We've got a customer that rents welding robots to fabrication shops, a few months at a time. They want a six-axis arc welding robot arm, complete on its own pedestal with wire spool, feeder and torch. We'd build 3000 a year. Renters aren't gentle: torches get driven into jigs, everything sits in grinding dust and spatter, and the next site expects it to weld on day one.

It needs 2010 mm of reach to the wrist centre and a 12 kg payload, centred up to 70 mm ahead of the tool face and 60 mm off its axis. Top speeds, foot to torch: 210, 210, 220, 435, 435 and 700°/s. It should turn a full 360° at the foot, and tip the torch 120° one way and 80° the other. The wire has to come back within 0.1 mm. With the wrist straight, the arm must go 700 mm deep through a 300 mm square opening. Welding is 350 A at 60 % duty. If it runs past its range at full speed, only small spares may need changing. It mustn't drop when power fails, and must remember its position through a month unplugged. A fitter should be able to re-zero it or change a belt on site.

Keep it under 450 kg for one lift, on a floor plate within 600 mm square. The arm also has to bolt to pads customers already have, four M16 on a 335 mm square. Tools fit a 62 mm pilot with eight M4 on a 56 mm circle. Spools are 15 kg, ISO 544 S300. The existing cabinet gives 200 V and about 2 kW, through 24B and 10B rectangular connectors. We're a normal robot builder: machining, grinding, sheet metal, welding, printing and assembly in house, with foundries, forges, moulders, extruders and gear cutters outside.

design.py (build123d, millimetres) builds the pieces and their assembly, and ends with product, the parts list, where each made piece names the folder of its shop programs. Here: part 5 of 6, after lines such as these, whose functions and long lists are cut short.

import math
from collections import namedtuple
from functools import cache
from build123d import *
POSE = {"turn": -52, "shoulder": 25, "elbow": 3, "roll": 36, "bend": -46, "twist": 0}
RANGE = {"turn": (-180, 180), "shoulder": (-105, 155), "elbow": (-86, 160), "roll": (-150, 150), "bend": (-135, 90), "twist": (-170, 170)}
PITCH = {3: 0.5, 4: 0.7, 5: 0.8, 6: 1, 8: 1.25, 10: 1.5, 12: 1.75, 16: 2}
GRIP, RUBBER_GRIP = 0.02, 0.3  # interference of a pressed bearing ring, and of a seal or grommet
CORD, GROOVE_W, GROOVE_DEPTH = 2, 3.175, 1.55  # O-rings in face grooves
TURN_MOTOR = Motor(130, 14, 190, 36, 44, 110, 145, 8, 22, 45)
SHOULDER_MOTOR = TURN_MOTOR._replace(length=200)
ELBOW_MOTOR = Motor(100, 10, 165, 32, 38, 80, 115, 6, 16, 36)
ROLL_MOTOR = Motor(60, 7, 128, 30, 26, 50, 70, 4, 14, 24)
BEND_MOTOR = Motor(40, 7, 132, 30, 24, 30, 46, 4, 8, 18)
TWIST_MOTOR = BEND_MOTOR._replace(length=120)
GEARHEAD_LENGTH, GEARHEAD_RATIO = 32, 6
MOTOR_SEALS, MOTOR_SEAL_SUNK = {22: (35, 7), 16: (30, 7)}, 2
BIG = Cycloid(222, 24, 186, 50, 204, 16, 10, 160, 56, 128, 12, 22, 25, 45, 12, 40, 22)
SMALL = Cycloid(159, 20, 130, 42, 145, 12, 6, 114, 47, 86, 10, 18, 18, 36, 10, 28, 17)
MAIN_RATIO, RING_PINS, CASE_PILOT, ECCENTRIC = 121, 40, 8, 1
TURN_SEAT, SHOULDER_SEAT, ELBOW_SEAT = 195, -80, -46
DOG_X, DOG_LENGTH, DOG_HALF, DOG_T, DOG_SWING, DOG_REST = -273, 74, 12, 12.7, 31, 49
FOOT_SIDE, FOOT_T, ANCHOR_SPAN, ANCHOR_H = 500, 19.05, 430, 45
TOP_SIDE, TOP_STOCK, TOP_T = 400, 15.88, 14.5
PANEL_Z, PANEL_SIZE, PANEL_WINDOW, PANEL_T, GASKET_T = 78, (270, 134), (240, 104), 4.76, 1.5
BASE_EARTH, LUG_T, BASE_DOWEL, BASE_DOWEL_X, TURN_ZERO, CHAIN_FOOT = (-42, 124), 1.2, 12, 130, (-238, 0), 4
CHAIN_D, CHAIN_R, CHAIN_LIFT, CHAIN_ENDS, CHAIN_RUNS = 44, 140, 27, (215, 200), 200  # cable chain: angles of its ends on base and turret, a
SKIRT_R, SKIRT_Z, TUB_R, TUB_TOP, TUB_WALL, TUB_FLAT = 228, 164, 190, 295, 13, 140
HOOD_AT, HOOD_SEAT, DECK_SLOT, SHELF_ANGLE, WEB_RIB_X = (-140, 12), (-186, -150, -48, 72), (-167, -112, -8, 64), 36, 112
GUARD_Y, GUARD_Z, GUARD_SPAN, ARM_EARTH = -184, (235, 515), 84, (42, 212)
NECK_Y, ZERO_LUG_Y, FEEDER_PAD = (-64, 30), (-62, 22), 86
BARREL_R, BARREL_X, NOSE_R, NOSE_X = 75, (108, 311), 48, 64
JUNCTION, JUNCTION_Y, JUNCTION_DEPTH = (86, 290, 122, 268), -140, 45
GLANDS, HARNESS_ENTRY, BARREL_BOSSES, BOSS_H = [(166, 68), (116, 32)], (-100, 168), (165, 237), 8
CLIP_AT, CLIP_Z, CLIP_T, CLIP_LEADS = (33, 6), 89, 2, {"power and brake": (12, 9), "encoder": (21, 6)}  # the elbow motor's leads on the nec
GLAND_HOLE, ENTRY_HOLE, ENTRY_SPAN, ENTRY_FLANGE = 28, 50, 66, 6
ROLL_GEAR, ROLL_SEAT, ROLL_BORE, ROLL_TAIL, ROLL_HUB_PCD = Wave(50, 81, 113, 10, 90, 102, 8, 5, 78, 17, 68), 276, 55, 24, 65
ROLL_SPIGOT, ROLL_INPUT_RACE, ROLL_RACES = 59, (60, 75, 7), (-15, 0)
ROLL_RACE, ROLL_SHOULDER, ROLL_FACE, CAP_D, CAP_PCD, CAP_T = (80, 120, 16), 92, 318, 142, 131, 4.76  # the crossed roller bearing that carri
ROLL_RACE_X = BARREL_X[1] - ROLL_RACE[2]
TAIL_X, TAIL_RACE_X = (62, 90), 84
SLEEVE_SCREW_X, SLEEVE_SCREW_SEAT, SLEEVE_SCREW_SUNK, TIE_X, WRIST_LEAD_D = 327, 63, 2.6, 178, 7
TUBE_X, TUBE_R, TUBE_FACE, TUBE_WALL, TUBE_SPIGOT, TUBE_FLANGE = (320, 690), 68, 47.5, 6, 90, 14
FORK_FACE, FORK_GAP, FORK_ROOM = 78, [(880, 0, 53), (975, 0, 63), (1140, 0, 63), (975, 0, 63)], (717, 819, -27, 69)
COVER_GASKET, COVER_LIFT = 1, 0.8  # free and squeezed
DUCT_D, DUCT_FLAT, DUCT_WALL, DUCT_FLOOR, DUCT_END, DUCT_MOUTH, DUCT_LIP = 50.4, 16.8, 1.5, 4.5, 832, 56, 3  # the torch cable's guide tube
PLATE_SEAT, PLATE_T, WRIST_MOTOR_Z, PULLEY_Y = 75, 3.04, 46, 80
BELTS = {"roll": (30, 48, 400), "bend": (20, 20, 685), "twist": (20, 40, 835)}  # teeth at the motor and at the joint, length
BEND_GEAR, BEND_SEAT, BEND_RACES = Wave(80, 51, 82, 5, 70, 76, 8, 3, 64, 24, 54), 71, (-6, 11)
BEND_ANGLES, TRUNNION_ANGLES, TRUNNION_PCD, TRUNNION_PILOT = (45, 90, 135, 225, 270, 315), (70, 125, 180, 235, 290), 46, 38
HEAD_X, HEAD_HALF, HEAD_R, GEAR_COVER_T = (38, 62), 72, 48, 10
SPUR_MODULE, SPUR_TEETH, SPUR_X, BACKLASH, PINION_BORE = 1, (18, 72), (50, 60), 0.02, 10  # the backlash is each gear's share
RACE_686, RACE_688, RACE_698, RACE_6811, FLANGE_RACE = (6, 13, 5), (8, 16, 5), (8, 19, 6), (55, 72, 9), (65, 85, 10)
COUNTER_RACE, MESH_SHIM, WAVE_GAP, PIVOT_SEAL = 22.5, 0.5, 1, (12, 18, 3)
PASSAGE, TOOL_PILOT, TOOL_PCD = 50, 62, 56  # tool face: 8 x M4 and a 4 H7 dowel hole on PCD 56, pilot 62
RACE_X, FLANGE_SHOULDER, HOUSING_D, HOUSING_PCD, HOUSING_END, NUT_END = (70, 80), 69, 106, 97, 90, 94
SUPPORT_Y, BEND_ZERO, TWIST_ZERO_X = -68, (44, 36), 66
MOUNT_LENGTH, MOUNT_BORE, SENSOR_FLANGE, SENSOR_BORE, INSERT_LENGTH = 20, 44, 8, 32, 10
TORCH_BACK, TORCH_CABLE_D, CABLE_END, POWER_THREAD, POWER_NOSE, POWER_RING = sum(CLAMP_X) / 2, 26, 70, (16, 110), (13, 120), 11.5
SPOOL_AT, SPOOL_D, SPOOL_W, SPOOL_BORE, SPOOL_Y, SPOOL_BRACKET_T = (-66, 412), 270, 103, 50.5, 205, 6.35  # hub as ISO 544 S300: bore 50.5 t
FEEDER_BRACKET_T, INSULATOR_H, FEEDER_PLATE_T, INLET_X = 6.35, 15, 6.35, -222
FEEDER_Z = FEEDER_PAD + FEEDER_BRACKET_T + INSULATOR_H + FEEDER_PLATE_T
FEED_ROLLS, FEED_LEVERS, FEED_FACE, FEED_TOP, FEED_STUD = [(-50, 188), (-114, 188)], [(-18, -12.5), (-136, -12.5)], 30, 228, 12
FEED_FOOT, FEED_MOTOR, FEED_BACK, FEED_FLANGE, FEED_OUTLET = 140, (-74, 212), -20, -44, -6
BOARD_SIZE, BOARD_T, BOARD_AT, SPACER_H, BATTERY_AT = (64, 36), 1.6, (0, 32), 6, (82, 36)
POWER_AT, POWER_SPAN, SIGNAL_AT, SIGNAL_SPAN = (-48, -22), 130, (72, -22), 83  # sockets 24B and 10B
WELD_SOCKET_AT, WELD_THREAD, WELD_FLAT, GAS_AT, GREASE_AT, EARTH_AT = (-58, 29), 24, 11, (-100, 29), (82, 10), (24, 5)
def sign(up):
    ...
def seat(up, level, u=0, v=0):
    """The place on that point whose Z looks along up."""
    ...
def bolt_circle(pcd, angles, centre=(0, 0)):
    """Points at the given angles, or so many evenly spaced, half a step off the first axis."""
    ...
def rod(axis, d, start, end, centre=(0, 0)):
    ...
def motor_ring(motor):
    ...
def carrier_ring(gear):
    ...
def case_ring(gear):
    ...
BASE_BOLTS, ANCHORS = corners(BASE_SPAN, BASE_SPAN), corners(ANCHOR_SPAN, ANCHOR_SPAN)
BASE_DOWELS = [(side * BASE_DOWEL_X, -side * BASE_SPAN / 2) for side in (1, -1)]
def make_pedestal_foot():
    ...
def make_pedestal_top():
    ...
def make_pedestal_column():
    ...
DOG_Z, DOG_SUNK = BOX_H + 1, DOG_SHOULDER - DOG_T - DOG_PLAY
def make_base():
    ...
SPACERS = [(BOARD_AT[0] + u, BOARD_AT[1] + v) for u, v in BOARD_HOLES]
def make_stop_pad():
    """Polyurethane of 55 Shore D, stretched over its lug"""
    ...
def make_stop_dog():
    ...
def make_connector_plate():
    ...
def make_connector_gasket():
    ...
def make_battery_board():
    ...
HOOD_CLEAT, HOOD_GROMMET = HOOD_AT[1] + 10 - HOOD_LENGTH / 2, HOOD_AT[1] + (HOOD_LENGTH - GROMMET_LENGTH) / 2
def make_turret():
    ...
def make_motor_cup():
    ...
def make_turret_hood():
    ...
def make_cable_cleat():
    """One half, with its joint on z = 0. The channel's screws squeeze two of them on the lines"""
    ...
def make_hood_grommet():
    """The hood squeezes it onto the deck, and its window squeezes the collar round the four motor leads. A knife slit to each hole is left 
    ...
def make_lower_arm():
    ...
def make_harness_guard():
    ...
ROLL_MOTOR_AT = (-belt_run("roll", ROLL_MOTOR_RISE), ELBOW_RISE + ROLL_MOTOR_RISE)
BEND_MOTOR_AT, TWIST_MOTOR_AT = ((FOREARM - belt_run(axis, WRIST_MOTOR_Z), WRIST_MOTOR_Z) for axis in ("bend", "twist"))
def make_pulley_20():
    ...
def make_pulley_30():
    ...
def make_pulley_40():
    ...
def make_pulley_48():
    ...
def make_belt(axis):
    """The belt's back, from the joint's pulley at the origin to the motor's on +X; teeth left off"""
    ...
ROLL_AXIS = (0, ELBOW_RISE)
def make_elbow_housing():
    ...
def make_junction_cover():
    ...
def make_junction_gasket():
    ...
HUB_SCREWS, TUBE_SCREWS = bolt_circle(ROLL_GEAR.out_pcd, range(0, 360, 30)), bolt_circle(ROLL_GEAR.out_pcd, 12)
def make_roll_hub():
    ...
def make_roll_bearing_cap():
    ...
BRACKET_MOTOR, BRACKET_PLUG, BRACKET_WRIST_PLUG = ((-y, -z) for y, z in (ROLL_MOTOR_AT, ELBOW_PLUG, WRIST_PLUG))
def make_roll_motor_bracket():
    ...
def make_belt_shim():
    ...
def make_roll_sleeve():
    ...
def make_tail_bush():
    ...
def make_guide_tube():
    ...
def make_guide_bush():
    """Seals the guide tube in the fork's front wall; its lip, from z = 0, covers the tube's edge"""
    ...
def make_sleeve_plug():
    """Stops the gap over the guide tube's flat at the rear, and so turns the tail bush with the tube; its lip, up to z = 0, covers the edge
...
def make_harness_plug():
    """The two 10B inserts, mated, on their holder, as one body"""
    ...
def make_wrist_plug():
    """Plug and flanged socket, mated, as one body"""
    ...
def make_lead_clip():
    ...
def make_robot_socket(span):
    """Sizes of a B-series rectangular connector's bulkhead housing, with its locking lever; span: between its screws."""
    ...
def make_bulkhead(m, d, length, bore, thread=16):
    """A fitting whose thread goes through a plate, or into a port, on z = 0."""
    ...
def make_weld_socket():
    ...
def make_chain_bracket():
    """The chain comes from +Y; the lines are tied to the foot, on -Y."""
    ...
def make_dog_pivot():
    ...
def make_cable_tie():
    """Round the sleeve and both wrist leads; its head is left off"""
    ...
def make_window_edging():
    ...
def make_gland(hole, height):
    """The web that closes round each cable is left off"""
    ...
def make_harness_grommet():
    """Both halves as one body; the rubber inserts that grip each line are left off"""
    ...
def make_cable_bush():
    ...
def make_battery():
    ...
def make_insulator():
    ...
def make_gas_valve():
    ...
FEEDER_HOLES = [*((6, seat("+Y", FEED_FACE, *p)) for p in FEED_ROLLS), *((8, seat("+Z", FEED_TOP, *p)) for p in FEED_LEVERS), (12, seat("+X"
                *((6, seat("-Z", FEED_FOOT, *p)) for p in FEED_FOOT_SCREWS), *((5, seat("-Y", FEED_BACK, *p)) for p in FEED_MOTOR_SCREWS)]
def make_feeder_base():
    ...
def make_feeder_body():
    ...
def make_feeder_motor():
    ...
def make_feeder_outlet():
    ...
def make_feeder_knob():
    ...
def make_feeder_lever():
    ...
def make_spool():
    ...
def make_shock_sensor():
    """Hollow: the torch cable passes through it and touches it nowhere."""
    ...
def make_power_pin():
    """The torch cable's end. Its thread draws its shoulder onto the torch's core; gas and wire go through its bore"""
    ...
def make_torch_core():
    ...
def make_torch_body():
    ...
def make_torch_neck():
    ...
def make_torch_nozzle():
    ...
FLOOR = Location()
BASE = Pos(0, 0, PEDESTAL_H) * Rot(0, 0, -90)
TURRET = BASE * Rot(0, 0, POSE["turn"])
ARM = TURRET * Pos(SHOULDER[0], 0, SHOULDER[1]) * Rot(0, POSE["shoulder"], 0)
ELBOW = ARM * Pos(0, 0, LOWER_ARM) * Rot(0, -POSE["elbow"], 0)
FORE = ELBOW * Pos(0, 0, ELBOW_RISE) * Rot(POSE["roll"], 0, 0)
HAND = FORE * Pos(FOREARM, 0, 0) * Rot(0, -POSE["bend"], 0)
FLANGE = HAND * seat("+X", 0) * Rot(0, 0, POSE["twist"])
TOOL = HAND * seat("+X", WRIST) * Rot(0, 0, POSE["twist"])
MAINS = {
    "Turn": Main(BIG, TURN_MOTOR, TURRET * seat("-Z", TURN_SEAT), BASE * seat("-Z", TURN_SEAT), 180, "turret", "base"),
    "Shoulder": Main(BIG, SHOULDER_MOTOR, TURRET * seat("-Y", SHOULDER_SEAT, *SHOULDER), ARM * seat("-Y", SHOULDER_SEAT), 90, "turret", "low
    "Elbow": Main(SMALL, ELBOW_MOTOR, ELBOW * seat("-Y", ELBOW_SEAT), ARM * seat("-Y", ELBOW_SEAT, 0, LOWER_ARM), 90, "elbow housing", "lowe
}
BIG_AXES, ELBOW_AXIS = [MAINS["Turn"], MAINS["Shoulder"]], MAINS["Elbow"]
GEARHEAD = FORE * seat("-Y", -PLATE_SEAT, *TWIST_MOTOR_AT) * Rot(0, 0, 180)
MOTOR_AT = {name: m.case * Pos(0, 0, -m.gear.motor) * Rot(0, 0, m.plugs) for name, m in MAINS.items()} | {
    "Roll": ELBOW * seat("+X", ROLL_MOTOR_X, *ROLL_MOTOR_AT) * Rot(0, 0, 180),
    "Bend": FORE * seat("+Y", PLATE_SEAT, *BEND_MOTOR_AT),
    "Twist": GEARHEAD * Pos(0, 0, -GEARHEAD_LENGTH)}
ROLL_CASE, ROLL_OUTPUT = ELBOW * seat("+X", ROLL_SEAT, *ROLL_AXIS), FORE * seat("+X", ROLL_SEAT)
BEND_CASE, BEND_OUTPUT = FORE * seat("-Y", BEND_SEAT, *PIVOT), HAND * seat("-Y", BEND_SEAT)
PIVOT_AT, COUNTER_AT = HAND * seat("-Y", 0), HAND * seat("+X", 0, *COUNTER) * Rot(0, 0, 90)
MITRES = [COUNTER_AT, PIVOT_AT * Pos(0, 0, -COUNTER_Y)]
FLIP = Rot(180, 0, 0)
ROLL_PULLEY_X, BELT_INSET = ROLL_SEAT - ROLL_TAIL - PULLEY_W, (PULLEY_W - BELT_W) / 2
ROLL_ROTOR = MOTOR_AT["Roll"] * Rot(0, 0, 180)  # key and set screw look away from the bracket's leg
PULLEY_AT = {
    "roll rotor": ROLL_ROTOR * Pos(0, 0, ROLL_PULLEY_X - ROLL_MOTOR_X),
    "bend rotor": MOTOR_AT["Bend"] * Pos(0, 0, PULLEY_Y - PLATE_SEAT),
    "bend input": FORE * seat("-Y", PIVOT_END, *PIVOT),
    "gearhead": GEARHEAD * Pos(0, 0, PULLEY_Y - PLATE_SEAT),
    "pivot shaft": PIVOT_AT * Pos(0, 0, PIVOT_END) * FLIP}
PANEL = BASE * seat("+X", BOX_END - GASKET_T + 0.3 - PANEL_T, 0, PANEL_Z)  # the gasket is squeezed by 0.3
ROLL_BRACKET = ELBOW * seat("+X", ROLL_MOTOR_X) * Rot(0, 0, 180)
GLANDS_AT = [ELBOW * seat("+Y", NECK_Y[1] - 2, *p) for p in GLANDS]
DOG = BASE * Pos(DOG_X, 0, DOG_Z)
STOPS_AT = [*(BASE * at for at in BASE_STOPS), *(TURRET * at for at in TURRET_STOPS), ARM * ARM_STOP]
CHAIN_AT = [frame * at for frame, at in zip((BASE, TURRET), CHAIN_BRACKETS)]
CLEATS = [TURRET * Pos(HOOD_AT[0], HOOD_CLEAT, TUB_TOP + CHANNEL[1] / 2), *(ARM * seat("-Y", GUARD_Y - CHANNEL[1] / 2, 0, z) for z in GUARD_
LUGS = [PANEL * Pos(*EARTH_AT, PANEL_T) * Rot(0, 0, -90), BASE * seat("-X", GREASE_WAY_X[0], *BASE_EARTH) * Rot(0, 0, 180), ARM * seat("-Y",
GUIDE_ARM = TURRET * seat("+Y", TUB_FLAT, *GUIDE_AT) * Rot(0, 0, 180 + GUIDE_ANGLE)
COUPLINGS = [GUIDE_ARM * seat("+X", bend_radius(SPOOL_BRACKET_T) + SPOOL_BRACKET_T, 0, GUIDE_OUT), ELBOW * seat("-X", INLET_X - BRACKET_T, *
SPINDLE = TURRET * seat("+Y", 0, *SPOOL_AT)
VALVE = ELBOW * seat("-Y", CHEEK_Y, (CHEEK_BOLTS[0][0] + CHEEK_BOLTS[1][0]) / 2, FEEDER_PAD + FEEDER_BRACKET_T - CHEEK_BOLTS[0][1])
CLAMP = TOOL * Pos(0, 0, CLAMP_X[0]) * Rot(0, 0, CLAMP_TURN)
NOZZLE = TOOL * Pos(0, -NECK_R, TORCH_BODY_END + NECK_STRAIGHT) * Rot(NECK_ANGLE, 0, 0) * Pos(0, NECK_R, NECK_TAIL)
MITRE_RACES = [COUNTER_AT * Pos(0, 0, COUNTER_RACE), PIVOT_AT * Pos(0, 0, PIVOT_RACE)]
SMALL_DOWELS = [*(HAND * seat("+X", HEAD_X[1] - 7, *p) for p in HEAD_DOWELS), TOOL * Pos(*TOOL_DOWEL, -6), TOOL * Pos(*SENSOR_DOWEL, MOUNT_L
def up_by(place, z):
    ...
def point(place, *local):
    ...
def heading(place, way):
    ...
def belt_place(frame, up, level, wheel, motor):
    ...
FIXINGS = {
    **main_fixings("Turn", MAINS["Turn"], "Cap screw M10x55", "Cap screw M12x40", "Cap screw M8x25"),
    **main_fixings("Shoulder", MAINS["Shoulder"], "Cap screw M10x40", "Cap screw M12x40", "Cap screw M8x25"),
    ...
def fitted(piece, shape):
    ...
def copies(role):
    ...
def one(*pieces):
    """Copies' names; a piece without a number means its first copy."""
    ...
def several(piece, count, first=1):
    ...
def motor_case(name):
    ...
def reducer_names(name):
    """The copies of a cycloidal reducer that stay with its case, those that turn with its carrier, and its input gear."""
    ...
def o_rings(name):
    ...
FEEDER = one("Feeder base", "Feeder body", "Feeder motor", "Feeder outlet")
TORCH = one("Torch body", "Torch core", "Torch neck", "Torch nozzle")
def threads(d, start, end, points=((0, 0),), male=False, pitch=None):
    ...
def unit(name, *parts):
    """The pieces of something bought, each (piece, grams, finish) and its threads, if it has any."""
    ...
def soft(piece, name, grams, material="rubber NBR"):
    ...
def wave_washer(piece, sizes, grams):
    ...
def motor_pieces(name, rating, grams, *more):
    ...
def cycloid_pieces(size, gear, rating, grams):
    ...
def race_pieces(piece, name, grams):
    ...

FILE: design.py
def bought_pieces():
    standards = {"Cap screw": "ISO4762", "Button screw": "ISO7380", "Hex bolt": "ISO4017", "Set screw": "ISO4026", "Nut": "ISO4032", "Thin nut": "ISO4035", "Washer": "ISO7089"}
    named = [(piece, *piece.rpartition(" ")[::2]) for piece, _, _ in FIXINGS.values()]
    hole = lambda m, at, depth: {"male": False, "d": m, "pitch": PITCH[m], "from": point(at, 0, 0, 0), "to": point(at, 0, 0, -depth)}
    feeder_holes = [hole(m, at, FEED_STUD + 3) for m, at in FEEDER_HOLES]
    return {
        **{piece: {"bought": f"{standards[kind]} {size}"} for piece, kind, size in named if kind in standards},
        "Grease plug": {"bought": "ISO4026 M8x8"}, "Grease plug M6": {"bought": "ISO4026 M6x6"},
        "Dowel 4x12": {"bought": "ISO2338 4x12"}, "Dowel 6x16": {"bought": "ISO2338 6x16"}, "Dowel 12x24": {"bought": "ISO2338 12x24"},
        "Anchor": {"bought": f"ROD M16x{ANCHOR_H}"},  # resin anchors, 125 deep in the floor; only what stands above it is drawn
        **race_pieces("Bearing 686", "shielded ball bearing 686 C3, 6x13x5", 2.7), **race_pieces("Bearing 688", "shielded ball bearing 688 C3, 8x16x5", 4),
        **race_pieces("Bearing 698", "open ball bearing 698 C3, 8x19x6", 7.2),
        **unit("bearing shim 13x15.8x0.5", ("Shim 16", 0.3, "steel")), **unit("bearing shim 15x18.8x0.5", ("Shim 19", 0.4, "steel")),
        **wave_washer("Wave washer 13", "10x12.8x0.15, free height 1.5", 0.06), **wave_washer("Wave washer 19", "15x18.8x0.2, free height 1.8", 0.17),
        **unit("steel threaded insert M5 in M8, 10 long", ("Threaded insert", 2, "steel", threads(8, INSERT_LENGTH, 0, male=True) + threads(5, INSERT_LENGTH, 0))),
        **{piece: {"bought": f"ORING {mean - CORD}x{CORD}", "material": "rubber NBR"} for piece, mean in (
            ("Main motor O ring", motor_ring(TURN_MOTOR)), ("Elbow motor O ring", motor_ring(ELBOW_MOTOR)),
            ("Main carrier O ring", carrier_ring(BIG)), ("Elbow carrier O ring", carrier_ring(SMALL)),
            ("Main case O ring", case_ring(BIG)), ("Elbow case O ring", case_ring(SMALL)), ("Power pin O ring", POWER_RING))},
        **wave_washer("Brake spring", "50.2x60x0.5, free height 7", 4), **unit("shim ring DIN 988 50x63x1", ("Brake shim", 9, "steel")),
        **unit("shoulder screw ISO 7379 12x16, M10", ("Dog pivot", 38, "blackened steel", threads(10, 0, -16, male=True))),
        **unit("slotted spring pin ISO 8752 3x12", ("Spring pin", 0.4, "blackened steel")), **unit("parallel key DIN 6885 A 3x3x10", ("Key", 0.7, "steel")),
        **motor_pieces("Turn", "1.3 kW 8.3 N m, high-speed winding 0.55 N m/A, 5000 rpm at most,", 8600),
        **motor_pieces("Shoulder", "2 kW 12.7 N m, high-speed winding 0.55 N m/A, 5000 rpm at most,", 11000),
        **motor_pieces("Elbow", "1 kW 4.8 N m, high-speed winding 0.55 N m/A, 5000 rpm at most,", 5500),
        **motor_pieces("Roll", "400 W 1.27 N m", 1800), **motor_pieces("Bend", "150 W 0.48 N m", 800),
        **motor_pieces("Twist", f"100 W 0.32 N m on a 5 arcmin planetary gearbox {GEARHEAD_RATIO}:1,", 700,
                       ("Gearhead case", 200, "aluminium", threads(4, 0, -BEND_MOTOR.flange, WRIST_MOTOR_SCREWS)), ("Gearhead output", 100, "steel")),
        **cycloid_pieces("Main", BIG, 1225, 13900), **cycloid_pieces("Elbow", SMALL, 412, 6300),
        **unit("large-bore strain wave reducer 50:1, size 32, with two sealed input bearings", ("Roll reducer case", 620, "steel"), ("Roll input bearing", 55, "steel"),
               ("Roll flexspline", 250, "steel", threads(4, ROLL_GEAR.face, ROLL_GEAR.face - 8.5, HUB_SCREWS)),
               ("Roll wave generator", 320, "steel", threads(3, -ROLL_TAIL, 7.5 - ROLL_TAIL, bolt_circle(ROLL_HUB_PCD, 4)))),
        **unit("flat strain wave reducer 80:1, size 20 cup, with crossed roller bearing and two input bearings, sealed and greased for life",
               ("Bend reducer case", 350, "steel"), ("Bend wave generator", 110, "steel"), ("Bend input bearing", 4, "steel"),
               ("Bend flexspline", 260, "steel", threads(4, BEND_GEAR.face, BEND_GEAR.face - 12.5, bolt_circle(BEND_GEAR.out_pcd, BEND_ANGLES)))),
        **unit("carburised and lapped mitre gear, module 1.5, 20 teeth, bore 8 with a flat", ("Mitre gear", 28, "steel")),
        **unit("hardened spur gear with ground teeth, ISO 1328 grade 5, module 1, 18 teeth, 10 wide, bore 10", ("Pinion", 13, "steel")),
        **race_pieces("Support bearing", "sealed ball bearing 6811, 55x72x9", 83), **race_pieces("Sleeve bearing", "sealed ball bearing 6811, 55x72x9", 83),
        **race_pieces("Flange bearing", "thin crossed roller bearing 65x85x10", 150), **race_pieces("Roll bearing", "sealed crossed roller bearing 80x120x16", 700),
        **soft("Sleeve seal", "shaft lip seal 55x72x8", 15), **soft("Rear seal", "shaft lip seal 55x63x5", 5), **soft("Flange seal", "shaft lip seal 75x88x6", 12),
        **soft("Pivot seal", "shaft lip seal 12x18x3", 1), **soft("Window edging", "rubber edging strip for a wall of 1 to 2 mm", 2),
        **{piece: item for axis, (_, _, length) in BELTS.items() for piece, item in soft(f"{axis.title()} belt", f"toothed belt HTD {length}-5M-9", length / 28, "rubber CR").items()},
        **soft("Gland", f"rubber cable grommet for a {GLAND_HOLE} hole", 8), **unit("nylon cable tie 4.8x250", ("Cable tie", 1, "black plastic")),
        **unit(f"split cable entry grommet with strain relief, for a {ENTRY_HOLE} hole", ("Harness grommet", 35, "black plastic")),
        **unit(f"end bracket with strain relief for a rotary cable chain {CHAIN_D}", ("Chain bracket", 25, "black plastic")),
        **soft("Cable bush", f"rubber edge grommet for a {PASSAGE} hole", 7), **soft("Brake washer", "felt washer 50x66x3", 2, "felt"),
        **unit("toothed ring terminal M5, 4 mm2, for the protective earth", ("Earth lug", 2, "brass")),
        **unit("keyed plug and socket inserts 10B on a holder, three modules: 3 poles 40 A 690 V, 12 poles 10 A 250 V, 17 poles 10 A 160 V", ("Harness plug", 160, "light grey plastic")),
        **unit("keyed and latched 24-pole plug with flanged socket, 250 V 5 A", ("Wrist plug", 20, "black plastic")),
        **unit("rubber-lined twin cable clip for 9 and 6, M5", ("Lead clip", 9, "zinc steel")),
        **unit("rectangular connector 24B, 500 V, six modules: 3 x 2 poles 70 A, 3 poles 40 A, 2 x 12 poles 10 A", ("Robot socket", 480, "aluminium")),
        **unit("rectangular connector 10B, 42 poles, 250 V 10 A", ("Signal socket", 260, "aluminium")),
        **unit("insulated and keyed welding current socket 70-95, 500 A, for a 13 mm pin", ("Weld socket", 190, "black plastic", threads(WELD_THREAD, 0, -16, male=True, pitch=1.5))),
        **unit("panel nut M24x1.5", ("Thin nut M24", 40, "zinc steel", threads(WELD_THREAD, 0, 8, pitch=1.5))),
        **unit("bulkhead grease nipple M12", ("Grease nipple", 30, "zinc steel", threads(12, 0, -16, male=True))),
        **unit("grease hose stud M8", ("Grease hose stud", 12, "zinc steel", threads(8, 0, -8, male=True))),
        **unit("bulkhead gas coupling M12", ("Gas coupling", 45, "brass", threads(12, 0, -16, male=True))),
        **unit("wire conduit quick coupling M12 with insulating liner", ("Conduit coupling", 90, "steel", threads(12, 0, -16, male=True))),
        **unit("primary lithium battery pack 3.6 V with fuse and plug", ("Battery", 45, "black plastic")),
        **unit("nylon spacer 3.2x6x6", ("Spacer", 0.2, "white plastic")),
        **unit("stand-off insulator M6, 20x15", ("Insulator", 14, "black plastic", threads(6, 0, -6, male=True) + threads(6, INSULATOR_H, INSULATOR_H - 9))),
        **unit("gas solenoid valve 24 V 5 W", ("Gas valve", 220, "black plastic", threads(8, 0, 12.5, bolt_circle(45, (0, 180))))),
        **unit("four-roll wire feeder with gear motor 24 V 80 W", ("Feeder base", 400, "black plastic"), ("Feeder body", 1700, "aluminium", feeder_holes), ("Feeder motor", 1700, "white paint"),
               ("Feeder outlet", 250, "brass", [hole(12, seat("+X", FEED_OUTLET, *ROLL_AXIS), FEED_STUD) | {"male": True}])),
        **unit("thumb screw M6 for a feed roll", ("Feeder knob", 10, "dark grey plastic", threads(6, 0, -FEED_STUD, male=True))),
        **unit("pressure adjuster M8 for a feed roll", ("Feeder lever", 25, "dark grey plastic", threads(8, 0, -FEED_STUD, male=True))),
        **unit("spool of welding wire 1.2 mm, 15 kg, 270 across", ("Spool", 800, "white plastic"), ("Wire coil", 15000, "copper")),
        **unit("hollow flanged torch shock sensor 24 V", ("Shock sensor", 550, "blackened steel")),
        **unit("power pin M16x1.5 with boot, the end of a 350 A coaxial torch cable", ("Power pin boot", 8, "black rubber"),
               ("Power pin", 130, "brass", threads(POWER_THREAD[0], TORCH_BACK, POWER_THREAD[1], male=True, pitch=1.5))),
        **unit("air-cooled robot welding torch 350 A at 60 % duty", ("Torch body", 170, "dark grey plastic"), ("Torch neck", 190, "steel"), ("Torch nozzle", 80, "steel"),
               ("Torch core", 350, "copper", threads(POWER_THREAD[0], TORCH_BACK, POWER_THREAD[1] + 1, pitch=1.5))),
    }


def bodies():
    moving = {
        "base": [],
        "stop dog": ["Stop dog"],
        "turret": ["Turret", "Motor cup", "Turret hood", "Chain bracket-2", *several("Cable cleat", 2), "Spool bracket", "Spool spindle", "Spool nut", "Lock washer", "Spring pin",
                   "Brake spring", "Brake shim", "Brake washer", "Conduit coupling-1", "Hood grommet", *several("Stop pad", 2, 3)],
        "lower arm": ["Lower arm", "Harness guard", *several("Cable cleat", 4, 3), "Earth lug-3", "Stop pad-5"],
        "elbow housing": ["Elbow housing", "Junction cover", "Junction gasket", "Roll motor bracket", "Harness plug", "Wrist plug", *motor_case("Roll"), "Roll reducer case", "Roll input bearing-1",
                          "Roll bearing outer ring", "Roll bearing cap", "Roll belt", *several("Gland", 2), "Harness grommet", "Belt shim", "Sleeve bearing outer ring", "Sleeve seal",
                          "Lead clip", "Feeder bracket", "Feeder plate", "Inlet post", "Conduit coupling-2", "Gas valve", *FEEDER],
        "forearm": ["Forearm tube", "Roll sleeve", "Tail bush", "Roll flexspline", "Roll input bearing-2", "Roll hub", "Roll bearing inner ring", "Sleeve bearing inner ring",
                    "Guide tube", "Guide bush", "Sleeve plug", "Window edging", "Cable tie", *several("Forearm cover", 2), *several("Forearm gasket", 2), "Fork", "Dowel 6x16",
                    "Left fork cover", "Right fork cover", *several("Fork gasket", 2), *several("Motor plate", 2), *motor_case("Bend"), *motor_case("Twist"), "Gearhead case",
                    "Bend belt", "Twist belt", "Bend reducer case", "Bend input bearing-1", "Support bearing outer ring"],
        "wrist": ["Wrist body", "Bend flexspline", "Trunnion", "Support bearing inner ring", "Gear cover", *several("Dowel 4x12", 2), "Bearing housing", "Flange bearing outer ring",
                  "Rear seal", "Flange seal", "Pivot seal", "Bend input bearing-2", "Bearing 686 outer ring", "Bearing 688 outer ring", *several("Bearing 698 outer ring", 2),
                  "Shim 16", "Shim 19", "Wave washer 13", "Wave washer 19"],
        "flange": ["Hollow flange", "Cable bush", "Ring nut", "Flange bearing inner ring", "Torch mount", "Shock sensor", "Clamp cap", "Clamp saddle", *TORCH,
                   *several("Dowel 4x12", 2, 3), "Power pin", "Power pin boot", "Power pin O ring"],
        "roll input": ["Roll wave generator", "Pulley 48"], "roll rotor": ["Roll rotor", "Pulley 30"],
        "bend input": ["Bend wave generator", "Pulley 20-2"], "bend rotor": ["Bend rotor", "Pulley 20-1"],
        "countershaft": ["Countershaft", "Pinion", "Mitre gear-1", "Bearing 698 inner ring-1", "Bearing 688 inner ring"],
        "pivot shaft": ["Pivot shaft", "Mitre gear-2", "Key", "Pulley 40", "Bearing 698 inner ring-2", "Bearing 686 inner ring"],
        "gearhead": ["Gearhead output", "Pulley 20-3"], "twist rotor": ["Twist rotor"], "spool": ["Spool", "Wire coil"]}
    for name, axis in MAINS.items():
        case, carrier, pinion = reducer_names(name)
        moving[axis.case_body] += [*case, *motor_case(name), *o_rings(name)[::2]]
        moving[axis.carrier_body] += [*carrier, o_rings(name)[1]]
        moving[f"{name.lower()} rotor"] = [f"{name} rotor", pinion]
    for role, (_, body, _) in FIXINGS.items():
        moving[body] += copies(role)
    return {body: one(*names) for body, names in moving.items()}


def hinge(name, on, moves, frame, way="+Z"):
    joint = {"name": name, "type": "hinge", "on": on, "moves": moves, "at": point(frame, 0, 0, 0), "axis": heading(frame, way)}
    return joint | ({"range": [end - POSE[name] for end in RANGE[name]]} if name in RANGE else {})

def joints():
    return [
        hinge("turn", "base", "turret", up_by(BASE, TURN_SEAT)), hinge("shoulder", "turret", "lower arm", ARM, "+Y"), hinge("elbow", "lower arm", "elbow housing", ELBOW, "-Y"),
        hinge("roll", "elbow housing", "forearm", ROLL_CASE), hinge("bend", "forearm", "wrist", HAND, "-Y"), hinge("twist", "wrist", "flange", TOOL),
        *[hinge(f"{name.lower()} rotor", axis.case_body, f"{name.lower()} rotor", MOTOR_AT[name]) for name, axis in MAINS.items()],
        *[hinge(body, on, body, frame, way) for body, on, frame, way in (
            ("roll input", "elbow housing", ROLL_CASE, "+Z"), ("roll rotor", "elbow housing", MOTOR_AT["Roll"], "+Z"), ("bend input", "forearm", BEND_CASE, "-Z"),
            ("bend rotor", "forearm", MOTOR_AT["Bend"], "+Z"), ("countershaft", "wrist", COUNTER_AT, "+Z"), ("pivot shaft", "wrist", MITRES[1], "+Z"),
            ("gearhead", "forearm", GEARHEAD, "+Z"), ("twist rotor", "forearm", MOTOR_AT["Twist"], "+Z"))],
        hinge("stop dog", "base", "stop dog", DOG) | {"range": [-DOG_SWING, DOG_SWING]},
        hinge("spool", "turret", "spool", up_by(SPINDLE, SPOOL_Y)) | {"holds_by": one("Brake washer", "Spool")}]


def couples():
    reducer = lambda follows, drive, ratio, *between: {"follows": follows, "drive": drive, "ratio": ratio, "between": one(*between), "unit": True}
    belt = lambda follows, drive, name, *between: {"follows": follows, "drive": drive, "between": one(*between), "belt": f"{name} belt-1"}
    return [
        *[reducer(f"{name.lower()} rotor", name.lower(), way * MAIN_RATIO, reducer_names(name)[2], reducer_names(name)[1][0]) for name, way in zip(MAINS, (-1, 1, 1))],
        reducer("roll input", "roll", -ROLL_GEAR.ratio, "Roll wave generator", "Roll flexspline"), belt("roll rotor", "roll input", "Roll", "Pulley 30", "Pulley 48"),
        reducer("bend input", "bend", BEND_GEAR.ratio, "Bend wave generator", "Bend flexspline"), belt("bend rotor", "bend input", "Bend", "Pulley 20-1", "Pulley 20-2"),
        {"follows": "countershaft", "drive": "twist", "ratio": -SPUR_TEETH[1] / SPUR_TEETH[0], "between": one("Pinion", "Hollow flange")},
        {"follows": "pivot shaft", "drive": "countershaft", "ratio": -1, "between": ["Mitre gear-2", "Mitre gear-1"]},
        belt("gearhead", "pivot shaft", "Twist", "Pulley 20-3", "Pulley 40"), reducer("twist rotor", "gearhead", GEARHEAD_RATIO, "Twist rotor", "Gearhead output")]


def joins():
    pressed = [("Sleeve bearing inner ring", "Tail bush"), ("Sleeve bearing outer ring", "Elbow housing"), ("Sleeve seal", "Elbow housing"),
               *((gland, "Elbow housing") for gland in several("Gland", 2)), ("Cable bush", "Hollow flange"), ("Roll bearing inner ring", "Roll hub"),
               ("Guide bush", "Fork"), ("Sleeve plug", "Tail bush"), ("Window edging", "Roll sleeve"), ("Hood grommet", "Turret hood"),
               *zip(several("Stop pad", 5), ("Base", "Base", "Turret", "Turret", "Lower arm")), ("Pinion", "Countershaft"),
               *((dowel, "Pedestal top") for dowel in several("Dowel 12x24", 2)),
               ("Support bearing outer ring", "Fork"), ("Support bearing inner ring", "Trunnion"), ("Dowel 6x16", "Fork"),
               ("Dowel 4x12-1", "Wrist body"), ("Dowel 4x12-2", "Wrist body"), ("Rear seal", "Wrist body"), ("Flange seal", "Bearing housing"),
               ("Dowel 4x12-3", "Hollow flange"), ("Dowel 4x12-4", "Torch mount"), ("Pivot seal", "Trunnion"),
               ("Flange bearing inner ring", "Hollow flange"), ("Spring pin", "Spool spindle"),
               ("Bearing 698 inner ring-1", "Countershaft"), ("Bearing 688 inner ring", "Countershaft"),
               ("Bearing 698 inner ring-2", "Pivot shaft"), ("Bearing 686 inner ring", "Pivot shaft")]
    # Lip seals and grommets hold by their rubber, the spring pin by its spring. The pedestal's seams are MAG fillet welds all round.
    # The mitres drive by their flats; retaining compound fills the play of their bores.
    return [*([*one("Pedestal column", plate), "weld"] for plate in ("Pedestal foot", "Pedestal top")), *([*one(*pair), "press"] for pair in pressed),
            [*one("Mitre gear-1", "Countershaft"), "glue"], [*one("Mitre gear-2", "Pivot shaft"), "glue"], [*one("Cable tie", "Roll sleeve"), "tie"]]


if __name__ == "__main__":
    assembly = Compound(children=[
        FLOOR * make_pedestal_foot(),  # Pedestal foot-1
        Pos(0, 0, FOOT_T) * make_pedestal_column(),  # Pedestal column-1
        up_by(BASE, -TOP_T) * make_pedestal_top(),  # Pedestal top-1
        *[Pos(*p, ANCHOR_H) * joined([rod("Z", 16, -ANCHOR_H, 0)]) for p in ANCHORS],  # Anchor
        *[BASE * Pos(*p, -10) * make_dowel(BASE_DOWEL, 24) for p in BASE_DOWELS],  # Dowel 12x24
        BASE * make_base(),  # Base-1
        DOG * make_stop_dog(),  # Stop dog-1
        up_by(DOG, -DOG_SUNK) * make_dog_pivot(),  # Dog pivot-1
        *[at * make_stop_pad() for at in STOPS_AT],  # Stop pad
        *[at * make_chain_bracket() for at in CHAIN_AT],  # Chain bracket
        PANEL * make_connector_plate(),  # Connector plate-1
        up_by(PANEL, PANEL_T) * make_connector_gasket(),  # Connector gasket-1
        PANEL * seat("-Z", 0, *POWER_AT) * make_robot_socket(POWER_SPAN),  # Robot socket-1
        PANEL * seat("-Z", 0, *SIGNAL_AT) * make_robot_socket(SIGNAL_SPAN),  # Signal socket-1
        PANEL * seat("-Z", 0, *WELD_SOCKET_AT) * make_weld_socket(),  # Weld socket-1
        PANEL * seat("-Z", 0, *GAS_AT) * make_bulkhead(12, 16, 28, 6),  # Gas coupling-1
        PANEL * seat("-Z", 0, *GREASE_AT) * make_bulkhead(12, 15, 18, 3),  # Grease nipple-1
        *fitted("Grease hose stud", make_bulkhead(8, 11, 20, 4, 8)),  # Grease hose stud
        *[PANEL * Pos(*p, PANEL_T) * make_ring(3.2, 6, SPACER_H) for p in SPACERS],  # Spacer
        PANEL * Pos(*BOARD_AT, PANEL_T + SPACER_H) * make_battery_board(),  # Battery board-1
        PANEL * Pos(*BATTERY_AT, PANEL_T) * make_battery(),  # Battery-1
        *[at * make_earth_lug() for at in LUGS],  # Earth lug
        TURRET * make_turret(),  # Turret-1
        up_by(TURRET, TURN_SEAT) * make_motor_cup(),  # Motor cup-1
        TURRET * Pos(*HOOD_AT, TUB_TOP) * make_turret_hood(),  # Turret hood-1
        TURRET * Pos(HOOD_AT[0], HOOD_GROMMET, TUB_TOP) * make_hood_grommet(),  # Hood grommet-1
        *[at * Rot(turn, 0, 0) * make_cable_cleat() for at in CLEATS for turn in (180, 0)],  # Cable cleat
        *[a.case * make_cycloid_case(BIG) for a in BIG_AXES],  # Main reducer case
        *[a.carrier * make_cycloid_carrier(BIG) for a in BIG_AXES],  # Main reducer carrier
        *[a.carrier * make_cycloid_disc(BIG, 1) for a in BIG_AXES],  # Main first disc
        *[a.carrier * make_cycloid_disc(BIG, -1) for a in BIG_AXES],  # Main second disc
        *[a.carrier * Pos(*p) * make_crank(BIG) for a in BIG_AXES for p in crank_throws(BIG, 0)],  # Main crank
        *[up_by(a.case, z) * make_main_bearing(BIG) for a in BIG_AXES for z in cycloid_levels(BIG)[::3]],  # Main reducer bearing
        *[up_by(a.case, BIG.front) * FLIP * make_main_seal(BIG) for a in BIG_AXES],  # Main reducer seal
        *[a.case * Rot(0, 0, a.plugs) * make_input_gear(BIG, TURN_MOTOR) for a in BIG_AXES],  # Main input gear
        *[up_by(a.case, GROOVE_DEPTH / 2 - BIG.motor) * make_o_ring(motor_ring(TURN_MOTOR)) for a in BIG_AXES],  # Main motor O ring
        *[up_by(a.carrier, BIG.face + GROOVE_DEPTH / 2) * make_o_ring(carrier_ring(BIG)) for a in BIG_AXES],  # Main carrier O ring
        *[up_by(a.case, -CASE_PILOT - GROOVE_DEPTH / 2) * make_o_ring(case_ring(BIG)) for a in BIG_AXES],  # Main case O ring
        *[a.case * make_cycloid_case(SMALL) for a in [ELBOW_AXIS]],  # Elbow reducer case
        *[a.carrier * make_cycloid_carrier(SMALL) for a in [ELBOW_AXIS]],  # Elbow reducer carrier
        *[a.carrier * make_cycloid_disc(SMALL, 1) for a in [ELBOW_AXIS]],  # Elbow first disc
        *[a.carrier * make_cycloid_disc(SMALL, -1) for a in [ELBOW_AXIS]],  # Elbow second disc
        *[a.carrier * Pos(*p) * make_crank(SMALL) for a in [ELBOW_AXIS] for p in crank_throws(SMALL, 0)],  # Elbow crank
        *[up_by(a.case, z) * make_main_bearing(SMALL) for a in [ELBOW_AXIS] for z in cycloid_levels(SMALL)[::3]],  # Elbow reducer bearing
        *[up_by(a.case, SMALL.front) * FLIP * make_main_seal(SMALL) for a in [ELBOW_AXIS]],  # Elbow reducer seal
        *[a.case * Rot(0, 0, a.plugs) * make_input_gear(SMALL, ELBOW_MOTOR) for a in [ELBOW_AXIS]],  # Elbow input gear
        *[up_by(a.case, GROOVE_DEPTH / 2 - SMALL.motor) * make_o_ring(motor_ring(ELBOW_MOTOR)) for a in [ELBOW_AXIS]],  # Elbow motor O ring
        *[up_by(a.carrier, SMALL.face + GROOVE_DEPTH / 2) * make_o_ring(carrier_ring(SMALL)) for a in [ELBOW_AXIS]],  # Elbow carrier O ring
        *[up_by(a.case, -CASE_PILOT - GROOVE_DEPTH / 2) * make_o_ring(case_ring(SMALL)) for a in [ELBOW_AXIS]],  # Elbow case O ring
        MOTOR_AT["Turn"] * make_stator(TURN_MOTOR),  # Turn stator-1
        MOTOR_AT["Turn"] * make_rotor(TURN_MOTOR),  # Turn rotor-1
        MOTOR_AT["Turn"] * make_brake(TURN_MOTOR),  # Turn brake-1
        MOTOR_AT["Turn"] * make_encoder(TURN_MOTOR),  # Turn encoder-1
        up_by(MOTOR_AT["Turn"], -MOTOR_SEAL_SUNK) * make_motor_seal(TURN_MOTOR),  # Turn motor seal-1
        MOTOR_AT["Shoulder"] * make_stator(SHOULDER_MOTOR),  # Shoulder stator-1
        MOTOR_AT["Shoulder"] * make_rotor(SHOULDER_MOTOR),  # Shoulder rotor-1
        MOTOR_AT["Shoulder"] * make_brake(SHOULDER_MOTOR),  # Shoulder brake-1
        MOTOR_AT["Shoulder"] * make_encoder(SHOULDER_MOTOR),  # Shoulder encoder-1
        up_by(MOTOR_AT["Shoulder"], -MOTOR_SEAL_SUNK) * make_motor_seal(SHOULDER_MOTOR),  # Shoulder motor seal-1
        MOTOR_AT["Elbow"] * make_stator(ELBOW_MOTOR),  # Elbow stator-1
        MOTOR_AT["Elbow"] * make_rotor(ELBOW_MOTOR),  # Elbow rotor-1
        MOTOR_AT["Elbow"] * make_brake(ELBOW_MOTOR),  # Elbow brake-1
        MOTOR_AT["Elbow"] * make_encoder(ELBOW_MOTOR),  # Elbow encoder-1
        up_by(MOTOR_AT["Elbow"], -MOTOR_SEAL_SUNK) * make_motor_seal(ELBOW_MOTOR),  # Elbow motor seal-1
        MOTOR_AT["Roll"] * make_stator(ROLL_MOTOR),  # Roll stator-1
        ROLL_ROTOR * make_rotor(ROLL_MOTOR),  # Roll rotor-1
        MOTOR_AT["Roll"] * make_brake(ROLL_MOTOR),  # Roll brake-1
        MOTOR_AT["Roll"] * make_encoder(ROLL_MOTOR),  # Roll encoder-1
        MOTOR_AT["Bend"] * make_stator(BEND_MOTOR),  # Bend stator-1
        MOTOR_AT["Bend"] * make_rotor(BEND_MOTOR),  # Bend rotor-1
        MOTOR_AT["Bend"] * make_brake(BEND_MOTOR),  # Bend brake-1
        MOTOR_AT["Bend"] * make_encoder(BEND_MOTOR),  # Bend encoder-1
        MOTOR_AT["Twist"] * make_stator(TWIST_MOTOR, geared=True),  # Twist stator-1
        MOTOR_AT["Twist"] * make_rotor(TWIST_MOTOR, geared=True),  # Twist rotor-1
        MOTOR_AT["Twist"] * make_brake(TWIST_MOTOR),  # Twist brake-1
        MOTOR_AT["Twist"] * make_encoder(TWIST_MOTOR),  # Twist encoder-1
        GEARHEAD * make_gearhead_case(),  # Gearhead case-1
        GEARHEAD * make_gearhead_output(),  # Gearhead output-1
        ARM * make_lower_arm(),  # Lower arm-1
        ARM * seat("-Y", GUARD_Y, 0, sum(GUARD_Z) / 2) * make_harness_guard(),  # Harness guard-1
        ELBOW * make_elbow_housing(),  # Elbow housing-1
        ELBOW * seat("-Y", JUNCTION_Y) * make_junction_gasket(),  # Junction gasket-1
        ELBOW * Pos(0, JUNCTION_Y - COVER_LIFT, 0) * make_junction_cover(),  # Junction cover-1
        *[at * make_gland(GLAND_HOLE, 16) for at in GLANDS_AT],  # Gland
        ELBOW * seat("-X", JUNCTION[0], *HARNESS_ENTRY) * make_harness_grommet(),  # Harness grommet-1
        ELBOW * seat("-Y", JUNCTION_Y) * make_belt_shim(),  # Belt shim-1
        ROLL_BRACKET * make_roll_motor_bracket(),  # Roll motor bracket-1
        ROLL_BRACKET * seat("-Z", 0, *BRACKET_PLUG) * make_harness_plug(),  # Harness plug-1
        ROLL_BRACKET * seat("-Z", 0, *BRACKET_WRIST_PLUG) * make_wrist_plug(),  # Wrist plug-1
        ELBOW * Pos(*CLIP_AT, CLIP_Z) * make_lead_clip(),  # Lead clip-1
        ROLL_CASE * make_roll_reducer_case(),  # Roll reducer case-1
        ROLL_OUTPUT * make_roll_flexspline(),  # Roll flexspline-1
        ROLL_CASE * make_roll_wave_generator(),  # Roll wave generator-1
        *[up_by(ROLL_CASE, z) * make_input_bearing(*ROLL_INPUT_RACE) for z in ROLL_RACES],  # Roll input bearing
        FORE * seat("+X", 0) * make_roll_hub(),  # Roll hub-1
        FORE * seat("+X", ROLL_RACE_X) * make_inner_ring(*ROLL_RACE),  # Roll bearing inner ring-1
        FORE * seat("+X", ROLL_RACE_X) * make_outer_ring(*ROLL_RACE),  # Roll bearing outer ring-1
        ELBOW * seat("+X", BARREL_X[1], *ROLL_AXIS) * make_roll_bearing_cap(),  # Roll bearing cap-1
        up_by(ROLL_CASE, -ROLL_TAIL) * FLIP * make_pulley_48(),  # Pulley 48-1
        PULLEY_AT["roll rotor"] * make_pulley_30(),  # Pulley 30-1
        belt_place(ELBOW, "+X", ROLL_PULLEY_X + BELT_INSET, ROLL_AXIS, ROLL_MOTOR_AT) * make_belt("roll"),  # Roll belt-1
        FORE * seat("+X", 0) * make_roll_sleeve(),  # Roll sleeve-1
        FORE * seat("+X", 0) * make_tail_bush(),  # Tail bush-1
        FORE * seat("+X", 0) * make_window_edging(),  # Window edging-1
        FORE * seat("+X", TIE_X) * make_cable_tie(),  # Cable tie-1
        FORE * seat("+X", 0) * make_guide_tube(),  # Guide tube-1
        FORE * seat("+X", TAIL_X[0]) * make_sleeve_plug(),  # Sleeve plug-1
        FORE * seat("+X", DUCT_END) * make_guide_bush(),  # Guide bush-1
        FORE * seat("-X", TAIL_RACE_X) * make_ball_ring(*RACE_6811),  # Sleeve bearing inner ring-1
        FORE * seat("-X", TAIL_RACE_X) * make_grooved_ring(*RACE_6811),  # Sleeve bearing outer ring-1
        FORE * seat("+X", NOSE_X + 1) * make_lip_seal(RACE_6811[0], RACE_6811[1] + RUBBER_GRIP, 8),  # Sleeve seal-1
        FORE * make_forearm_tube(),  # Forearm tube-1
        *[FORE * seat(up, sign(up) * TUBE_FACE) * make_forearm_gasket() for up in ("+Y", "-Y")],  # Forearm gasket
        *[FORE * seat(up, sign(up) * (TUBE_FACE + COVER_LIFT)) * make_forearm_cover() for up in ("+Y", "-Y")],  # Forearm cover
        FORE * make_fork(),  # Fork-1
        FORE * seat("+X", TUBE_X[1] - 7, *FORK_DOWEL) * make_dowel(6, 16),  # Dowel 6x16-1
        *[FORE * seat("-Y", y) * make_fork_gasket() for y in (FORK_FACE + COVER_GASKET, -FORK_FACE)],  # Fork gasket
        FORE * Pos(0, FORK_FACE + COVER_LIFT, 0) * make_left_fork_cover(),  # Left fork cover-1
        FORE * Pos(0, -FORK_FACE - COVER_LIFT, 0) * make_right_fork_cover(),  # Right fork cover-1
        MOTOR_AT["Bend"] * Rot(0, 0, 180) * make_motor_plate(),  # Motor plate-1
        GEARHEAD * Rot(0, 0, 180) * make_motor_plate(),  # Motor plate-2
        *[PULLEY_AT[body] * make_pulley_20() for body in ("bend rotor", "bend input", "gearhead")],  # Pulley 20
        PULLEY_AT["pivot shaft"] * make_pulley_40(),  # Pulley 40-1
        belt_place(FORE, "+Y", PULLEY_Y + BELT_INSET, PIVOT, BEND_MOTOR_AT) * make_belt("bend"),  # Bend belt-1
        belt_place(FORE, "-Y", -PULLEY_Y - BELT_INSET, PIVOT, TWIST_MOTOR_AT) * make_belt("twist"),  # Twist belt-1
        BEND_CASE * make_bend_reducer_case(),  # Bend reducer case-1
        BEND_OUTPUT * make_bend_flexspline(),  # Bend flexspline-1
        BEND_CASE * make_bend_wave_generator(),  # Bend wave generator-1
        *[up_by(BEND_CASE, z) * make_input_bearing(*RACE_688) for z in BEND_RACES],  # Bend input bearing
        HAND * make_wrist_body(),  # Wrist body-1
        PIVOT_AT * make_trunnion(),  # Trunnion-1
        up_by(PIVOT_AT, -SUPPORT_Y) * make_inner_ring(*RACE_6811),  # Support bearing inner ring-1
        up_by(PIVOT_AT, -SUPPORT_Y) * make_outer_ring(*RACE_6811),  # Support bearing outer ring-1
        PIVOT_AT * make_pivot_shaft(),  # Pivot shaft-1
        COUNTER_AT * make_countershaft(),  # Countershaft-1
        COUNTER_AT * make_pinion(),  # Pinion-1
        *[at * make_mitre_gear() for at in MITRES],  # Mitre gear
        PIVOT_AT * make_key(),  # Key-1
        *[at * make_ball_ring(*RACE_698) for at in MITRE_RACES],  # Bearing 698 inner ring
        *[at * make_grooved_ring(*RACE_698) for at in MITRE_RACES],  # Bearing 698 outer ring
        up_by(COUNTER_AT, HEAD_X[1]) * make_ball_ring(*RACE_688),  # Bearing 688 inner ring-1
        up_by(COUNTER_AT, HEAD_X[1]) * make_grooved_ring(*RACE_688),  # Bearing 688 outer ring-1
        up_by(PIVOT_AT, PIVOT_TIP) * make_ball_ring(*RACE_686),  # Bearing 686 inner ring-1
        up_by(PIVOT_AT, PIVOT_TIP) * make_grooved_ring(*RACE_686),  # Bearing 686 outer ring-1
        up_by(COUNTER_AT, HEAD_X[1] + RACE_688[2]) * make_ring(13, 15.8, MESH_SHIM),  # Shim 16-1
        up_by(PIVOT_AT, PIVOT_RACE + RACE_698[2]) * make_ring(15, 18.8, MESH_SHIM),  # Shim 19-1
        up_by(COUNTER_AT, COUNTER_RACE - WAVE_GAP) * make_wave_washer(15, 18.8, 0.2, WAVE_GAP),  # Wave washer 19-1
        up_by(PIVOT_AT, PIVOT_TIP - WAVE_GAP) * make_wave_washer(10, 12.8, 0.15, WAVE_GAP),  # Wave washer 13-1
        up_by(PIVOT_AT, TRUNNION_END - 1) * FLIP * make_lip_seal(PIVOT_SEAL[0], PIVOT_SEAL[1] + RUBBER_GRIP, PIVOT_SEAL[2]),  # Pivot seal-1
        HAND * make_gear_cover(),  # Gear cover-1
        *[at * make_dowel(4, 12) for at in SMALL_DOWELS],  # Dowel 4x12
        HAND * seat("+X", 0) * make_bearing_housing(),  # Bearing housing-1
        up_by(FLANGE, RACE_X[0]) * make_inner_ring(*FLANGE_RACE),  # Flange bearing inner ring-1
        up_by(FLANGE, RACE_X[0]) * make_outer_ring(*FLANGE_RACE),  # Flange bearing outer ring-1
        up_by(FLANGE, SPUR_X[0] - 8) * make_lip_seal(55, 63 + RUBBER_GRIP, 5),  # Rear seal-1
        up_by(FLANGE, RACE_X[1] + 9) * FLIP * make_lip_seal(75, 88 + RUBBER_GRIP, 6),  # Flange seal-1
        FLANGE * make_hollow_flange(),  # Hollow flange-1
        up_by(FLANGE, HOLLOW_FLANGE.inside[0]) * make_cable_bush(),  # Cable bush-1
        FLANGE * make_ring_nut(),  # Ring nut-1
        TOOL * make_torch_mount(),  # Torch mount-1
        *fitted("Threaded insert", make_insert()),  # Threaded insert
        TOOL * make_shock_sensor(),  # Shock sensor-1
        CLAMP * make_clamp_cap(),  # Clamp cap-1
        CLAMP * Rot(0, 0, 180) * make_clamp_saddle(),  # Clamp saddle-1
        TOOL * make_power_pin(),  # Power pin-1
        up_by(TOOL, TORCH_BACK) * FLIP * make_ring(TORCH_CABLE_D, SENSOR_BORE - 2, 36),  # Power pin boot-1
        up_by(TOOL, POWER_NOSE[1] - 5) * make_o_ring(POWER_RING),  # Power pin O ring-1
        TOOL * make_torch_core(),  # Torch core-1
        TOOL * make_torch_body(),  # Torch body-1
        TOOL * make_torch_neck(),  # Torch neck-1
        NOZZLE * make_torch_nozzle(),  # Torch nozzle-1
        up_by(ELBOW, FEEDER_PAD) * Rot(0, 0, 90) * make_feeder_bracket(),  # Feeder bracket-1
        VALVE * make_gas_valve(),  # Gas valve-1
        up_by(ELBOW, FEEDER_Z - FEEDER_PLATE_T) * make_feeder_plate(),  # Feeder plate-1
        up_by(ELBOW, FEEDER_Z) * Rot(0, 0, 180) * make_inlet_post(),  # Inlet post-1
        ELBOW * make_feeder_base(),  # Feeder base-1
        ELBOW * make_feeder_body(),  # Feeder body-1
        ELBOW * make_feeder_motor(),  # Feeder motor-1
        ELBOW * make_feeder_outlet(),  # Feeder outlet-1
        *fitted("Feeder knob", make_feeder_knob()),  # Feeder knob
        *fitted("Feeder lever", make_feeder_lever()),  # Feeder lever
        *[at * make_bulkhead(12, 17, 70, 5) for at in COUPLINGS],  # Conduit coupling
        GUIDE_ARM * make_spool_bracket(),  # Spool bracket-1
        SPINDLE * make_spool_spindle(),  # Spool spindle-1
        SPINDLE * seat("-Z", SPOOL_END + 1.5, *LOCK_PIN) * make_spring_pin(),  # Spring pin-1

        up_by(SPINDLE, SPRING_Y) * make_wave_washer(BRAKE_BORE + 0.2, 60, 0.5, BRAKE_GAP),  # Brake spring-1
        up_by(SPINDLE, FELT_Y - BRAKE_SHIM) * make_ring(BRAKE_BORE, 63, BRAKE_SHIM),  # Brake shim-1
        up_by(SPINDLE, FELT_Y) * make_ring(BRAKE_BORE, 66, FELT_T),  # Brake washer-1
        up_by(SPINDLE, SPOOL_Y) * make_spool(),  # Spool-1
        up_by(SPINDLE, SPOOL_Y + 9) * make_ring(136, 246, SPOOL_W - 18),  # Wire coil-1
        up_by(SPINDLE, SPOOL_END) * make_lock_washer(),  # Lock washer-1
        up_by(SPINDLE, LOCK_WASHER.t) * make_spool_nut(),  # Spool nut-1
        *fitted("Washer M5", make_ring(5.3, 10, 1)),  # Washer M5
        *fitted("Insulator", make_insulator()),  # Insulator
        *fitted("Grease plug", make_set_screw(8, 8)),  # Grease plug
        *fitted("Grease plug M6", make_set_screw(6, 6)),  # Grease plug M6
        *fitted("Nut M16", make_nut(16, 14.8)),  # Nut M16
        *fitted("Thin nut M24", make_nut(WELD_THREAD, 8)),  # Thin nut M24
        *fitted("Thin nut M12", make_nut(12, 6)),  # Thin nut M12
        *fitted("Button screw M3x10", make_button_screw(3, 10)),  # Button screw M3x10
        *fitted("Button screw M4x8", make_button_screw(4, 8)),  # Button screw M4x8
        *fitted("Button screw M4x10", make_button_screw(4, 10)),  # Button screw M4x10
        *fitted("Button screw M5x12", make_button_screw(5, 12)),  # Button screw M5x12
        *fitted("Button screw M5x16", make_button_screw(5, 16)),  # Button screw M5x16
        *fitted("Cap screw M3x6", make_cap_screw(3, 6)),  # Cap screw M3x6
        *fitted("Cap screw M3x12", make_cap_screw(3, 12)),  # Cap screw M3x12
        *fitted("Cap screw M3x20", make_cap_screw(3, 20)),  # Cap screw M3x20
        *fitted("Cap screw M4x8", make_cap_screw(4, 8)),  # Cap screw M4x8
        *fitted("Cap screw M4x12", make_cap_screw(4, 12)),  # Cap screw M4x12
        *fitted("Cap screw M4x14", make_cap_screw(4, 14)),  # Cap screw M4x14
        *fitted("Cap screw M4x20", make_cap_screw(4, 20)),  # Cap screw M4x20
        *fitted("Cap screw M4x25", make_cap_screw(4, 25)),  # Cap screw M4x25
        *fitted("Cap screw M5x8", make_cap_screw(5, 8)),  # Cap screw M5x8
        *fitted("Cap screw M5x10", make_cap_screw(5, 10)),  # Cap screw M5x10
        *fitted("Cap screw M5x12", make_cap_screw(5, 12)),  # Cap screw M5x12
        *fitted("Cap screw M5x16", make_cap_screw(5, 16)),  # Cap screw M5x16
        *fitted("Cap screw M5x20", make_cap_screw(5, 20)),  # Cap screw M5x20
        *fitted("Cap screw M5x25", make_cap_screw(5, 25)),  # Cap screw M5x25
        *fitted("Cap screw M5x30", make_cap_screw(5, 30)),  # Cap screw M5x30
        *fitted("Cap screw M6x6", make_cap_screw(6, 6)),  # Cap screw M6x6
        *fitted("Cap screw M6x12", make_cap_screw(6, 12)),  # Cap screw M6x12
        *fitted("Cap screw M6x14", make_cap_screw(6, 14)),  # Cap screw M6x14
        *fitted("Cap screw M6x20", make_cap_screw(6, 20)),  # Cap screw M6x20
        *fitted("Cap screw M6x25", make_cap_screw(6, 25)),  # Cap screw M6x25
